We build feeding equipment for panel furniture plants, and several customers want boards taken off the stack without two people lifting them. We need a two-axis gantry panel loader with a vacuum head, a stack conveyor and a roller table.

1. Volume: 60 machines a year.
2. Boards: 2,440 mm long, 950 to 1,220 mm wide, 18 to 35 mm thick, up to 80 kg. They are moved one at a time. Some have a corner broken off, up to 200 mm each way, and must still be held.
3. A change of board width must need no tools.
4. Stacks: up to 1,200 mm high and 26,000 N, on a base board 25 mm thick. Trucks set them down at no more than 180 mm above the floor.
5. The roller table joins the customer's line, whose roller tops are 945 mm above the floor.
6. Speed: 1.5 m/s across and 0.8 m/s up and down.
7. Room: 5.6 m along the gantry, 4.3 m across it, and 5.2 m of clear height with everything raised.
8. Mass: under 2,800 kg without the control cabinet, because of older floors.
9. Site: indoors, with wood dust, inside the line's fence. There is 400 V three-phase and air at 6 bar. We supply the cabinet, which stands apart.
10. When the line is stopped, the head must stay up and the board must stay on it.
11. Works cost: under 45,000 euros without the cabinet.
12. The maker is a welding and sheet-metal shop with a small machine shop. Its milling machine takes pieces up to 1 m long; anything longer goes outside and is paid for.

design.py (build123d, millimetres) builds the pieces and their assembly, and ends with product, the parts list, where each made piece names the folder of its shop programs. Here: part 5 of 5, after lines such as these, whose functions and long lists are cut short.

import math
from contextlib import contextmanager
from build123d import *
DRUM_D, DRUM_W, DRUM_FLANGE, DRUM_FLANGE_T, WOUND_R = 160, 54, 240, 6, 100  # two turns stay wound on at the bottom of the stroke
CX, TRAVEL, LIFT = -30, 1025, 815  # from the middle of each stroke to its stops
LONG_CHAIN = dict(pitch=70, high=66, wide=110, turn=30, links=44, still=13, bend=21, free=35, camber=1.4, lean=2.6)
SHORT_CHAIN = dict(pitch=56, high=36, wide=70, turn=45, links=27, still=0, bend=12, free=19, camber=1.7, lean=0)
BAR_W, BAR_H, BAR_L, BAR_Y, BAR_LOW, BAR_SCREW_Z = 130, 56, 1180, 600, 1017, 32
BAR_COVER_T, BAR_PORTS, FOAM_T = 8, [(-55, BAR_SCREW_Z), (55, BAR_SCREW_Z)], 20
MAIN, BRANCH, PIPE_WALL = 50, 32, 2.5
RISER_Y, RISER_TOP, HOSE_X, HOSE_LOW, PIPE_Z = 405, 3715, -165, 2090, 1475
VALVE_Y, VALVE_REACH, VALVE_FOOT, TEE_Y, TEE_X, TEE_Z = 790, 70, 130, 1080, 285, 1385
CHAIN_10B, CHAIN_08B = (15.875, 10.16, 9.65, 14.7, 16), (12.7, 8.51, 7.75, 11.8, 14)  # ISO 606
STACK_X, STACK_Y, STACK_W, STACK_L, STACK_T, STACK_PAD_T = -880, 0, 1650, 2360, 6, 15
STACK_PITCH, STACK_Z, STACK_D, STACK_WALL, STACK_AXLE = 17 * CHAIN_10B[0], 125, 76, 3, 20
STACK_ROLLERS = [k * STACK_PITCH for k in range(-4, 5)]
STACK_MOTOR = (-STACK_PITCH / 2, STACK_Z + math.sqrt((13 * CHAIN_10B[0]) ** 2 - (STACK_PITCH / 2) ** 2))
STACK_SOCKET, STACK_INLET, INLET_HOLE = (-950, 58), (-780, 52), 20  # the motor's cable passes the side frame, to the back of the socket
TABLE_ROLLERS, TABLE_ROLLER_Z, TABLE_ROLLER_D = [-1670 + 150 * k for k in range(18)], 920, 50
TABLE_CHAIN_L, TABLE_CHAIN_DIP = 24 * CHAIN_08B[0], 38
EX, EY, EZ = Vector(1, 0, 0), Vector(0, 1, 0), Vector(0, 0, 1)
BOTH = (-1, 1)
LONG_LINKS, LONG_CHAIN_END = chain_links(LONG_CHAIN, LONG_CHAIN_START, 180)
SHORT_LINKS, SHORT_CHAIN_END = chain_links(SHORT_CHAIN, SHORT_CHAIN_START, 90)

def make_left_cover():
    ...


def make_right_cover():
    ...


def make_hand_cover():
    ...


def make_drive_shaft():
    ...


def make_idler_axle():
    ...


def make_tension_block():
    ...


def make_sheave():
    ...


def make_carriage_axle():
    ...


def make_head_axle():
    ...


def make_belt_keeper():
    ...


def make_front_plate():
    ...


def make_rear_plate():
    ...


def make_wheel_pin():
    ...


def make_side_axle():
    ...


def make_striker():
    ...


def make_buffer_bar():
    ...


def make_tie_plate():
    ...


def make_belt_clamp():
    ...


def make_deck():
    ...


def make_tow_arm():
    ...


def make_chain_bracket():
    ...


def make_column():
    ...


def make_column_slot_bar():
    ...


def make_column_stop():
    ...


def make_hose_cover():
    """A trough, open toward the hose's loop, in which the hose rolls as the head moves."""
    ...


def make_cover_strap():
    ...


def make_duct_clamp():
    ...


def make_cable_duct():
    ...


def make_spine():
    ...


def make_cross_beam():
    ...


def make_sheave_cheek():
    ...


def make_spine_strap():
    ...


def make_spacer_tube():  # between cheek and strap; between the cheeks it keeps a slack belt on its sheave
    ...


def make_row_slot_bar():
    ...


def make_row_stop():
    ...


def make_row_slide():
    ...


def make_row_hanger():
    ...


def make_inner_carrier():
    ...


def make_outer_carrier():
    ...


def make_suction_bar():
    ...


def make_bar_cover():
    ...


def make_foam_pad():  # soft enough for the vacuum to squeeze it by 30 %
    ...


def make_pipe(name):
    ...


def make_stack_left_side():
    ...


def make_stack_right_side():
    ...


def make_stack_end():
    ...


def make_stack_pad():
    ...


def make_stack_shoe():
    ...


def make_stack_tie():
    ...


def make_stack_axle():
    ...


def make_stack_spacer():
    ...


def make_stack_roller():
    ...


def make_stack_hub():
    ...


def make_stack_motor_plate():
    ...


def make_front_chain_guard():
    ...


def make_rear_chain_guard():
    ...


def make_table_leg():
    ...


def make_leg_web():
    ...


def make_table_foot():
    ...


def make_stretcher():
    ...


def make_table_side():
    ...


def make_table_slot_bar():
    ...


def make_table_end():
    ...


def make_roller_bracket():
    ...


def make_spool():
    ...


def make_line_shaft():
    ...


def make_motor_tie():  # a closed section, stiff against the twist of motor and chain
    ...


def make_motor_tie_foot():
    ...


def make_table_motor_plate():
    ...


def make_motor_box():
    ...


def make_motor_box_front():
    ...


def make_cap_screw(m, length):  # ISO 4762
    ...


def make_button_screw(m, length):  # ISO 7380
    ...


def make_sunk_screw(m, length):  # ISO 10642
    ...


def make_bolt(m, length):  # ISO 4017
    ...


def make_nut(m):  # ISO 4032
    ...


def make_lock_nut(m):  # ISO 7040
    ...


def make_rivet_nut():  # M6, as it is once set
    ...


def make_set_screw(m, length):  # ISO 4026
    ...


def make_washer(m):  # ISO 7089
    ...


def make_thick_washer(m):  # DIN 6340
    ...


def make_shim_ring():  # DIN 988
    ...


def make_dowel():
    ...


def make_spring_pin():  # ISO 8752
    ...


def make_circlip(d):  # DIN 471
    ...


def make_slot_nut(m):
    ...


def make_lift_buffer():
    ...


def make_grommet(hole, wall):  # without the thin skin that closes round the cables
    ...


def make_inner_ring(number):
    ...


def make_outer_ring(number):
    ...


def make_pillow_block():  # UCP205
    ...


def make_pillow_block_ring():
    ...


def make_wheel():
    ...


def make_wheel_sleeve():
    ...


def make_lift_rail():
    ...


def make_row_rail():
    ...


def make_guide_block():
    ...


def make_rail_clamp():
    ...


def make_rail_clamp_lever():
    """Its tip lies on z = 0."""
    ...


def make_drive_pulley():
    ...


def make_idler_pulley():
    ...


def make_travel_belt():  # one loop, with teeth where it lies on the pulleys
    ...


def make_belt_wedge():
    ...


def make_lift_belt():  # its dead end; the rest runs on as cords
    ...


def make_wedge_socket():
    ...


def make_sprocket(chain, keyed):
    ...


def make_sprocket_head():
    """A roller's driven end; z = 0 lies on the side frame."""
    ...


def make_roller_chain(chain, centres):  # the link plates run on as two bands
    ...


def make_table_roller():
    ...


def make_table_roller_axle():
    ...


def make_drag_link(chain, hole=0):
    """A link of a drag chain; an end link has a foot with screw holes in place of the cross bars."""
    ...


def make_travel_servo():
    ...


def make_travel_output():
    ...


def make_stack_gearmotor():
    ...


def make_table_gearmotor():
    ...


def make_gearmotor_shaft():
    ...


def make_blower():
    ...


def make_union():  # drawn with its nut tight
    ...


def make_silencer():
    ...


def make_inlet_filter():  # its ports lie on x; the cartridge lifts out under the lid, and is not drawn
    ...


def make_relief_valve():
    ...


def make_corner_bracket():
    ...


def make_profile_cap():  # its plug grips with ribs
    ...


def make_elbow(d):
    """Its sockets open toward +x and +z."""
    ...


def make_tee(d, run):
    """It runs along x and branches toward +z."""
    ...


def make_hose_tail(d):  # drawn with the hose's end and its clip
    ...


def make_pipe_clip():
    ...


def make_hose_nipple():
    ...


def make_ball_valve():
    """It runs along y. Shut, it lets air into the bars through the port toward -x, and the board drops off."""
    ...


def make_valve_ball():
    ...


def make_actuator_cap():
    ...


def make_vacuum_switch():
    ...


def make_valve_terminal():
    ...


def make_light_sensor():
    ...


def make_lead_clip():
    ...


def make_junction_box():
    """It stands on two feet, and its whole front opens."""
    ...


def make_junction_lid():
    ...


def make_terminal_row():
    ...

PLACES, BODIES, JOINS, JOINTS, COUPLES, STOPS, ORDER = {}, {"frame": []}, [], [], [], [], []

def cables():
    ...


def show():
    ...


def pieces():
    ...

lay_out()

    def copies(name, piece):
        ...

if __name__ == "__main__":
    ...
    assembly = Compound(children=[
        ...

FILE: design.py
        *copies("Wedge socket", make_wedge_socket()),  # Wedge socket
        *copies("Belt wedge", make_belt_wedge()),  # Belt wedge
        *copies("Lift belt", make_lift_belt()),  # Lift belt
        *copies("Cap screw M16x100", make_cap_screw(16, 100)),  # Cap screw M16x100
        *copies("Lock nut M16", make_lock_nut(16)),  # Lock nut M16
        *copies("Hand cover", make_hand_cover()),  # Hand cover
        *copies("Cap screw M10x35", make_cap_screw(10, 35)),  # Cap screw M10x35
        *copies("Drive shaft", make_drive_shaft()),  # Drive shaft
        *copies("Drive pulley", make_drive_pulley()),  # Drive pulley
        *copies("Travel servo", make_travel_servo()),  # Travel servo
        *copies("Travel output", make_travel_output()),  # Travel output
        *copies("Idler axle", make_idler_axle()),  # Idler axle
        *copies("Bearing 6208 inner", make_inner_ring(6208)),  # Bearing 6208 inner
        *copies("Bearing 6208 outer", make_outer_ring(6208)),  # Bearing 6208 outer
        *copies("Idler pulley", make_idler_pulley()),  # Idler pulley
        *copies("Circlip 40", make_circlip(40)),  # Circlip 40
        *copies("Tension block", make_tension_block()),  # Tension block
        *copies("Cap screw M10x25", make_cap_screw(10, 25)),  # Cap screw M10x25
        *copies("Nut M16", make_nut(16)),  # Nut M16
        *copies("Bolt M16x300", make_bolt(16, 300)),  # Bolt M16x300
        *copies("Column", make_column()),  # Column
        *copies("Column slot bar", make_column_slot_bar()),  # Column slot bar
        *copies("Lift block", make_guide_block()),  # Lift block
        *copies("Lift rail", make_lift_rail()),  # Lift rail
        *copies("Cap screw M6x25", make_cap_screw(6, 25)),  # Cap screw M6x25
        *copies("Column stop", make_column_stop()),  # Column stop
        *copies("Sunk screw M8x45", make_sunk_screw(8, 45)),  # Sunk screw M8x45
        *copies("Front plate", make_front_plate()),  # Front plate
        *copies("Dowel", make_dowel()),  # Dowel
        *copies("Buffer bar", make_buffer_bar()),  # Buffer bar
        *copies("Cap screw M8x40", make_cap_screw(8, 40)),  # Cap screw M8x40
        *copies("Lift buffer", make_lift_buffer()),  # Lift buffer
        *copies("Wheel pin", make_wheel_pin()),  # Wheel pin
        *copies("Wheel sleeve", make_wheel_sleeve()),  # Wheel sleeve
        *copies("Wheel", make_wheel()),  # Wheel
        *copies("Circlip 25", make_circlip(25)),  # Circlip 25
        *copies("Thick washer M12", make_thick_washer(12)),  # Thick washer M12
        *copies("Bolt M12x25", make_bolt(12, 25)),  # Bolt M12x25
        *copies("Shim ring", make_shim_ring()),  # Shim ring
        *copies("Side axle", make_side_axle()),  # Side axle
        *copies("Cap screw M8x35", make_cap_screw(8, 35)),  # Cap screw M8x35
        *copies("Striker", make_striker()),  # Striker
        *copies("Bolt M10x55", make_bolt(10, 55)),  # Bolt M10x55
        *copies("Tie plate", make_tie_plate()),  # Tie plate
        *copies("Belt keeper", make_belt_keeper()),  # Belt keeper
        *copies("Travel belt", make_travel_belt()),  # Travel belt
        *copies("Belt clamp", make_belt_clamp()),  # Belt clamp
        *copies("Carriage axle", make_carriage_axle()),  # Carriage axle
        *copies("Bearing 6206 inner", make_inner_ring(6206)),  # Bearing 6206 inner
        *copies("Bearing 6206 outer", make_outer_ring(6206)),  # Bearing 6206 outer
        *copies("Sheave", make_sheave()),  # Sheave
        *copies("Circlip 30", make_circlip(30)),  # Circlip 30
        *copies("Rear plate", make_rear_plate()),  # Rear plate
        *copies("Cap screw M10x40", make_cap_screw(10, 40)),  # Cap screw M10x40
        *copies("Light sensor", make_light_sensor()),  # Light sensor
        *copies("Lead clip", make_lead_clip()),  # Lead clip
        *copies("Cap screw M4x25", make_cap_screw(4, 25)),  # Cap screw M4x25
        *copies("Chain bracket", make_chain_bracket()),  # Chain bracket
        *copies("Deck", make_deck()),  # Deck
        *copies("Blower", make_blower()),  # Blower
        *copies("Bolt M10x20", make_bolt(10, 20)),  # Bolt M10x20
        *copies("Relief valve", make_relief_valve()),  # Relief valve
        *copies("Silencer", make_silencer()),  # Silencer
        *copies("Union", make_union()),  # Union
        *copies("Inlet filter", make_inlet_filter()),  # Inlet filter
        *copies("Tow arm", make_tow_arm()),  # Tow arm
        *copies("Junction box", make_junction_box()),  # Junction box
        *copies("Grommet 35x2", make_grommet(35, 2)),  # Grommet 35x2
        *copies("Terminal row", make_terminal_row()),  # Terminal row
        *copies("Junction lid", make_junction_lid()),  # Junction lid
        *copies("Cap screw M4x12", make_cap_screw(4, 12)),  # Cap screw M4x12
        *copies("Left cover", make_left_cover()),  # Left cover
        *copies("Right cover", make_right_cover()),  # Right cover
        *copies("Spine", make_spine()),  # Spine
        *copies("Corner bracket", make_corner_bracket()),  # Corner bracket
        *copies("Slot nut M8", make_slot_nut(8)),  # Slot nut M8
        *copies("Profile cap", make_profile_cap()),  # Profile cap
        *copies("Cross beam", make_cross_beam()),  # Cross beam
        *copies("Sheave cheek", make_sheave_cheek()),  # Sheave cheek
        *copies("Head axle", make_head_axle()),  # Head axle
        *copies("Spacer tube", make_spacer_tube()),  # Spacer tube
        *copies("Spine strap", make_spine_strap()),  # Spine strap
        *copies("Cap screw M10x130", make_cap_screw(10, 130)),  # Cap screw M10x130
        *copies("Slot nut M5", make_slot_nut(5)),  # Slot nut M5
        *copies("Valve terminal", make_valve_terminal()),  # Valve terminal
        *copies("Slot nut M4", make_slot_nut(4)),  # Slot nut M4
        *copies("Cap screw M4x30", make_cap_screw(4, 30)),  # Cap screw M4x30
        *copies("Row slot bar", make_row_slot_bar()),  # Row slot bar
        *copies("Row rail", make_row_rail()),  # Row rail
        *copies("Row block", make_guide_block()),  # Row block
        *copies("Row stop", make_row_stop()),  # Row stop
        *copies("Cap screw M6x60", make_cap_screw(6, 60)),  # Cap screw M6x60
        *copies("Rail clamp", make_rail_clamp()),  # Rail clamp
        *copies("Rail clamp lever", make_rail_clamp_lever()),  # Rail clamp lever
        *copies("Row slide", make_row_slide()),  # Row slide
        *copies("Outer carrier", make_outer_carrier()),  # Outer carrier
        *copies("Cap screw M6x40", make_cap_screw(6, 40)),  # Cap screw M6x40
        *copies("Suction bar", make_suction_bar()),  # Suction bar
        *copies("Bar cover", make_bar_cover()),  # Bar cover
        *copies("Foam pad", make_foam_pad()),  # Foam pad
        *copies("Hose nipple", make_hose_nipple()),  # Hose nipple
        *copies("Vacuum switch", make_vacuum_switch()),  # Vacuum switch
        *copies("Button screw M6x12", make_button_screw(6, 12)),  # Button screw M6x12
        *copies("Inner carrier", make_inner_carrier()),  # Inner carrier
        *copies("Row hanger", make_row_hanger()),  # Row hanger
        *copies("Lock nut M8", make_lock_nut(8)),  # Lock nut M8
        *copies("Cap screw M8x16", make_cap_screw(8, 16)),  # Cap screw M8x16
        *copies("Ball valve", make_ball_valve()),  # Ball valve
        *copies("Valve ball", make_valve_ball()),  # Valve ball
        *copies("Actuator cap", make_actuator_cap()),  # Actuator cap
        *copies("Cap screw M4x20", make_cap_screw(4, 20)),  # Cap screw M4x20
        *copies("Valve inlet", make_pipe("Valve inlet")),  # Valve inlet
        *copies("Elbow 50", make_elbow(50)),  # Elbow 50
        *copies("Valve outlet", make_pipe("Valve outlet")),  # Valve outlet
        *copies("Reducing tee", make_tee(MAIN, BRANCH)),  # Reducing tee
        *copies("Branch pipe", make_pipe("Branch pipe")),  # Branch pipe
        *copies("Elbow 32", make_elbow(32)),  # Elbow 32
        *copies("Drop pipe", make_pipe("Drop pipe")),  # Drop pipe
        *copies("Tee 32", make_tee(32, 32)),  # Tee 32
        *copies("Hose tail 32", make_hose_tail(32)),  # Hose tail 32
        *copies("Pipe clip", make_pipe_clip()),  # Pipe clip
        *copies("Riser", make_pipe("Riser")),  # Riser
        *copies("Crown pipe", make_pipe("Crown pipe")),  # Crown pipe
        *copies("Hose tail 50", make_hose_tail(50)),  # Hose tail 50
        *copies("Hose cover", make_hose_cover()),  # Hose cover
        *copies("Cover strap", make_cover_strap()),  # Cover strap
        *copies("Button screw M8x16", make_button_screw(8, 16)),  # Button screw M8x16
        *copies("Duct clamp", make_duct_clamp()),  # Duct clamp
        *copies("Long chain link", make_drag_link(LONG_CHAIN)),  # Long chain link
        *copies("Cable duct", make_cable_duct()),  # Cable duct
        *copies("Rivet nut", make_rivet_nut()),  # Rivet nut
        *copies("Short chain end", make_drag_link(SHORT_CHAIN, 6)),  # Short chain end
        *copies("Button screw M6x10", make_button_screw(6, 10)),  # Button screw M6x10
        *copies("Short chain link", make_drag_link(SHORT_CHAIN)),  # Short chain link
        *copies("Blower pipe", make_pipe("Blower pipe")),  # Blower pipe
        *copies("Stand pipe", make_pipe("Stand pipe")),  # Stand pipe
        *copies("Tee 50", make_tee(50, 50)),  # Tee 50
        *copies("Front manifold", make_pipe("Front manifold")),  # Front manifold
        *copies("Rear manifold", make_pipe("Rear manifold")),  # Rear manifold
        *copies("Table side", make_table_side()),  # Table side
        *copies("Table slot bar", make_table_slot_bar()),  # Table slot bar
        *copies("Stretcher", make_stretcher()),  # Stretcher
        *copies("Table leg", make_table_leg()),  # Table leg
        *copies("Leg web", make_leg_web()),  # Leg web
        *copies("Table foot", make_table_foot()),  # Table foot
        *copies("Cap screw M8x12", make_cap_screw(8, 12)),  # Cap screw M8x12
        *copies("Table end", make_table_end()),  # Table end
        *copies("Motor tie", make_motor_tie()),  # Motor tie
        *copies("Motor tie foot", make_motor_tie_foot()),  # Motor tie foot
        *copies("Table motor plate", make_table_motor_plate()),  # Table motor plate
        *copies("Motor box", make_motor_box()),  # Motor box
        *copies("Motor box front", make_motor_box_front()),  # Motor box front
        *copies("Table gearmotor", make_table_gearmotor()),  # Table gearmotor
        *copies("Table gearmotor shaft", make_gearmotor_shaft()),  # Table gearmotor shaft
        *copies("Washer M10", make_washer(10)),  # Washer M10
        *copies("Bolt M10x25", make_bolt(10, 25)),  # Bolt M10x25
        *copies("Table sprocket", make_sprocket(CHAIN_08B, True)),  # Table sprocket
        *copies("Set screw M6x10", make_set_screw(6, 10)),  # Set screw M6x10
        *copies("Line shaft", make_line_shaft()),  # Line shaft
        *copies("Spool", make_spool()),  # Spool
        *copies("Pillow block", make_pillow_block()),  # Pillow block
        *copies("Pillow block ring", make_pillow_block_ring()),  # Pillow block ring
        *copies("Line sprocket", make_sprocket(CHAIN_08B, False)),  # Line sprocket
        *copies("Set screw M6x12", make_set_screw(6, 12)),  # Set screw M6x12
        *copies("Set screw M6x5", make_set_screw(6, 5)),  # Set screw M6x5
        *copies("Spring pin", make_spring_pin()),  # Spring pin
        *copies("Thick washer M8", make_thick_washer(8)),  # Thick washer M8
        *copies("Cap screw M8x30", make_cap_screw(8, 30)),  # Cap screw M8x30
        *copies("Table chain", make_roller_chain(CHAIN_08B, [(0, 0), (TABLE_CHAIN_L, 0)])),  # Table chain
        *copies("Roller bracket", make_roller_bracket()),  # Roller bracket
        *copies("Table roller axle", make_table_roller_axle()),  # Table roller axle
        *copies("Table roller", make_table_roller()),  # Table roller
        *copies("Stack left side", make_stack_left_side()),  # Stack left side
        *copies("Stack end", make_stack_end()),  # Stack end
        *copies("Stack right side", make_stack_right_side()),  # Stack right side
        *copies("Stack pad", make_stack_pad()),  # Stack pad
        *copies("Stack shoe", make_stack_shoe()),  # Stack shoe
        *copies("Stack motor plate", make_stack_motor_plate()),  # Stack motor plate
        *copies("Grommet 12x4", make_grommet(12, 4)),  # Grommet 12x4
        *copies("Grommet 20x6", make_grommet(INLET_HOLE, STACK_T)),  # Grommet 20x6
        *copies("Stack tie", make_stack_tie()),  # Stack tie
        *copies("Stack roller", make_stack_roller()),  # Stack roller
        *copies("Stack hub", make_stack_hub()),  # Stack hub
        *copies("Sprocket head", make_sprocket_head()),  # Sprocket head
        *copies("Bearing 6204 inner", make_inner_ring(6204)),  # Bearing 6204 inner
        *copies("Bearing 6204 outer", make_outer_ring(6204)),  # Bearing 6204 outer
        *copies("Stack axle", make_stack_axle()),  # Stack axle
        *copies("Stack spacer", make_stack_spacer()),  # Stack spacer
        *copies("Stack gearmotor", make_stack_gearmotor()),  # Stack gearmotor
        *copies("Stack gearmotor shaft", make_gearmotor_shaft()),  # Stack gearmotor shaft
        *copies("Stack sprocket", make_sprocket(CHAIN_10B, True)),  # Stack sprocket
        *copies("Stack chain", make_roller_chain(CHAIN_10B, [(0, 0), (STACK_PITCH, 0)])),  # Stack chain
        *copies("Stack drive chain", make_roller_chain(CHAIN_10B, [(0, 0), (STACK_PITCH, 0), (STACK_PITCH / 2, STACK_MOTOR[1] - STACK_Z)])),  # Stack drive chain
        *copies("Front chain guard", make_front_chain_guard()),  # Front chain guard
        *copies("Rear chain guard", make_rear_chain_guard()),  # Rear chain guard
    ])

    product = {
        "name": "Gantry panel loader and stacker",
        "yearly": 60,
        "pieces": pieces(),
        "bodies": BODIES,
        "joins": JOINS,
        "joints": JOINTS,
        "stops": STOPS,
        "loops": [{"between": [f"long link {LONG_CHAIN['links']}", "travel"], "at": LONG_CHAIN_END, "axis": EY},
                  {"between": [f"short link {SHORT_CHAIN['links']}", "lift"], "at": SHORT_CHAIN_END, "axis": EY}],
        # The belt's layers grow from a radius of 90 at the bottom to 110 at the top; the ratio is that of the middle
        "couples": COUPLES + [{"follows": "drum", "drive": "lift", "ratio": math.degrees(2 / WOUND_R), "cable": True}],
        "drives": [
            {"joint": "travel", "by": ["Travel servo-1", "Travel output-1"], "rated": 1050, "peak": 3000, "speed": 1500, "brake": True},
            {"joint": "lift", "by": ["Lift gearmotor-1", "Lift output-1"], "rated": 4300, "peak": 7000, "speed": 800, "brake": True},  # rated with the drum full
            {"joint": "stack conveyor", "by": ["Stack gearmotor-1", "Stack gearmotor shaft-1"], "rated": 160, "peak": 280, "speed": 247, "brake": True},
            {"joint": "roller table", "by": ["Table gearmotor-1", "Table gearmotor shaft-1"], "rated": 38, "peak": 70, "speed": 760},
        ],
        "tools": [{"on": "Spine-1", "at": [CX, 0, BAR_LOW - FOAM_T], "payload_kg": 80}],
        "carries": [{"on": [f"Stack roller-{k + 1}" for k in range(len(STACK_ROLLERS))], "newtons": 26000},  # a stack of fibreboard 2440 x 1220 x 1200
                    {"on": [f"Table roller-{k + 1}" for k in range(3, len(TABLE_ROLLERS))], "newtons": 800}],
        # Supply, from the cabinet through eight keyed sockets, all wired from behind; each branch has its own breaker in the cabinet:
        #   400 V three-phase, 32 A main switch. Left portal, sockets 1 and 2: lift inverter (9 A, 16 A peak) -> lift motor and its brake, cable 14 (4 x 2.5 + 2 x 1);
        #     servo amplifier (5 A, 15 A peak) -> travel servo and its brake, cable 12 (4 x 1.5 + 2 x 1). Right portal, socket 1: contactor (6.5 A) -> conduit,
        #     long chain, junction box -> blower, cable 8.5 (4 x 1.5). Conveyor sockets: two inverters (2.5 A each) -> gearmotors and the stack's brake, cables 11.
        #   24 V, 10 A power supply. Left portal, socket 3: both encoders -> their drives, cables 8; the travel's two slow-down sensors and two limit switches,
        #     and the slack-belt switch -> drive inputs, leads 5. Right portal, socket 2: 24 V, signals and field bus, cable 6.5 -> junction box (the lift's two slow-down
        #     and two limit sensors, leads 4) -> short chain -> valve terminal (solenoids 0.1 A each; eight vacuum switches and the height sensor, leads 4).
        #     Conveyor sockets: board and stack sensors -> PLC inputs, leads 4.
        #   Air, 6 bar, from the shut-off valve, filter-regulator and pressure switch on the cabinet: right portal, socket 3, one unbroken tube 6 through both chains
        #     -> valve terminal -> twin tubes 8 -> each ball valve's actuator.
        #   Every power cable has an earth core, and each socket earths its frame at a screw of its own. Wires of 4 mm2 from the junction box's earth blocks bond
        #   the box, its lid, the deck and the head. The cables are tied to both end links of each drag chain.
        #   Past a slow-down sensor a drive brakes to a creep by itself; a limit switch or sensor stops it, and the slack-belt switch stops the lowering.
        #   The machine works inside the line's fence: belts and the stack's drive chain run open. The gate switch and the stop buttons open a safety relay: all four
        #   drives ramp down, and after 0.5 s it takes their torque off and drops the three brakes (stop category 1). The blower runs on, so that a board stays held.
        #   If the mains fail, the lift's brake and flywheel slow the rising head at under 7 m/s2, so that its belt stays taut.
        "cables": cables(),
        "order": ORDER,
        "show": show(),
        "stands": False,
        "mounted": [f"{piece}-{k + 1}" for piece in ("Foot", "Stack pad", "Table foot") for k in range(len(PLACES[piece]))],
        "spec": {
            "grams": 2420000,
            "volts": 400,
            "flows": [{"of": "air", "bar": 0.25, "in": [CX + TEE_X + 2 * BRANCH, s * TEE_Y, TEE_Z], "out": [CX + HOSE_X, s * RISER_Y, RISER_TOP - 2 * MAIN],
                       "open": {valve: 0}, "shut": {valve: 90}, "bore": 24} for s, valve in zip(BOTH, ("front valve", "rear valve"))],
        },
    }
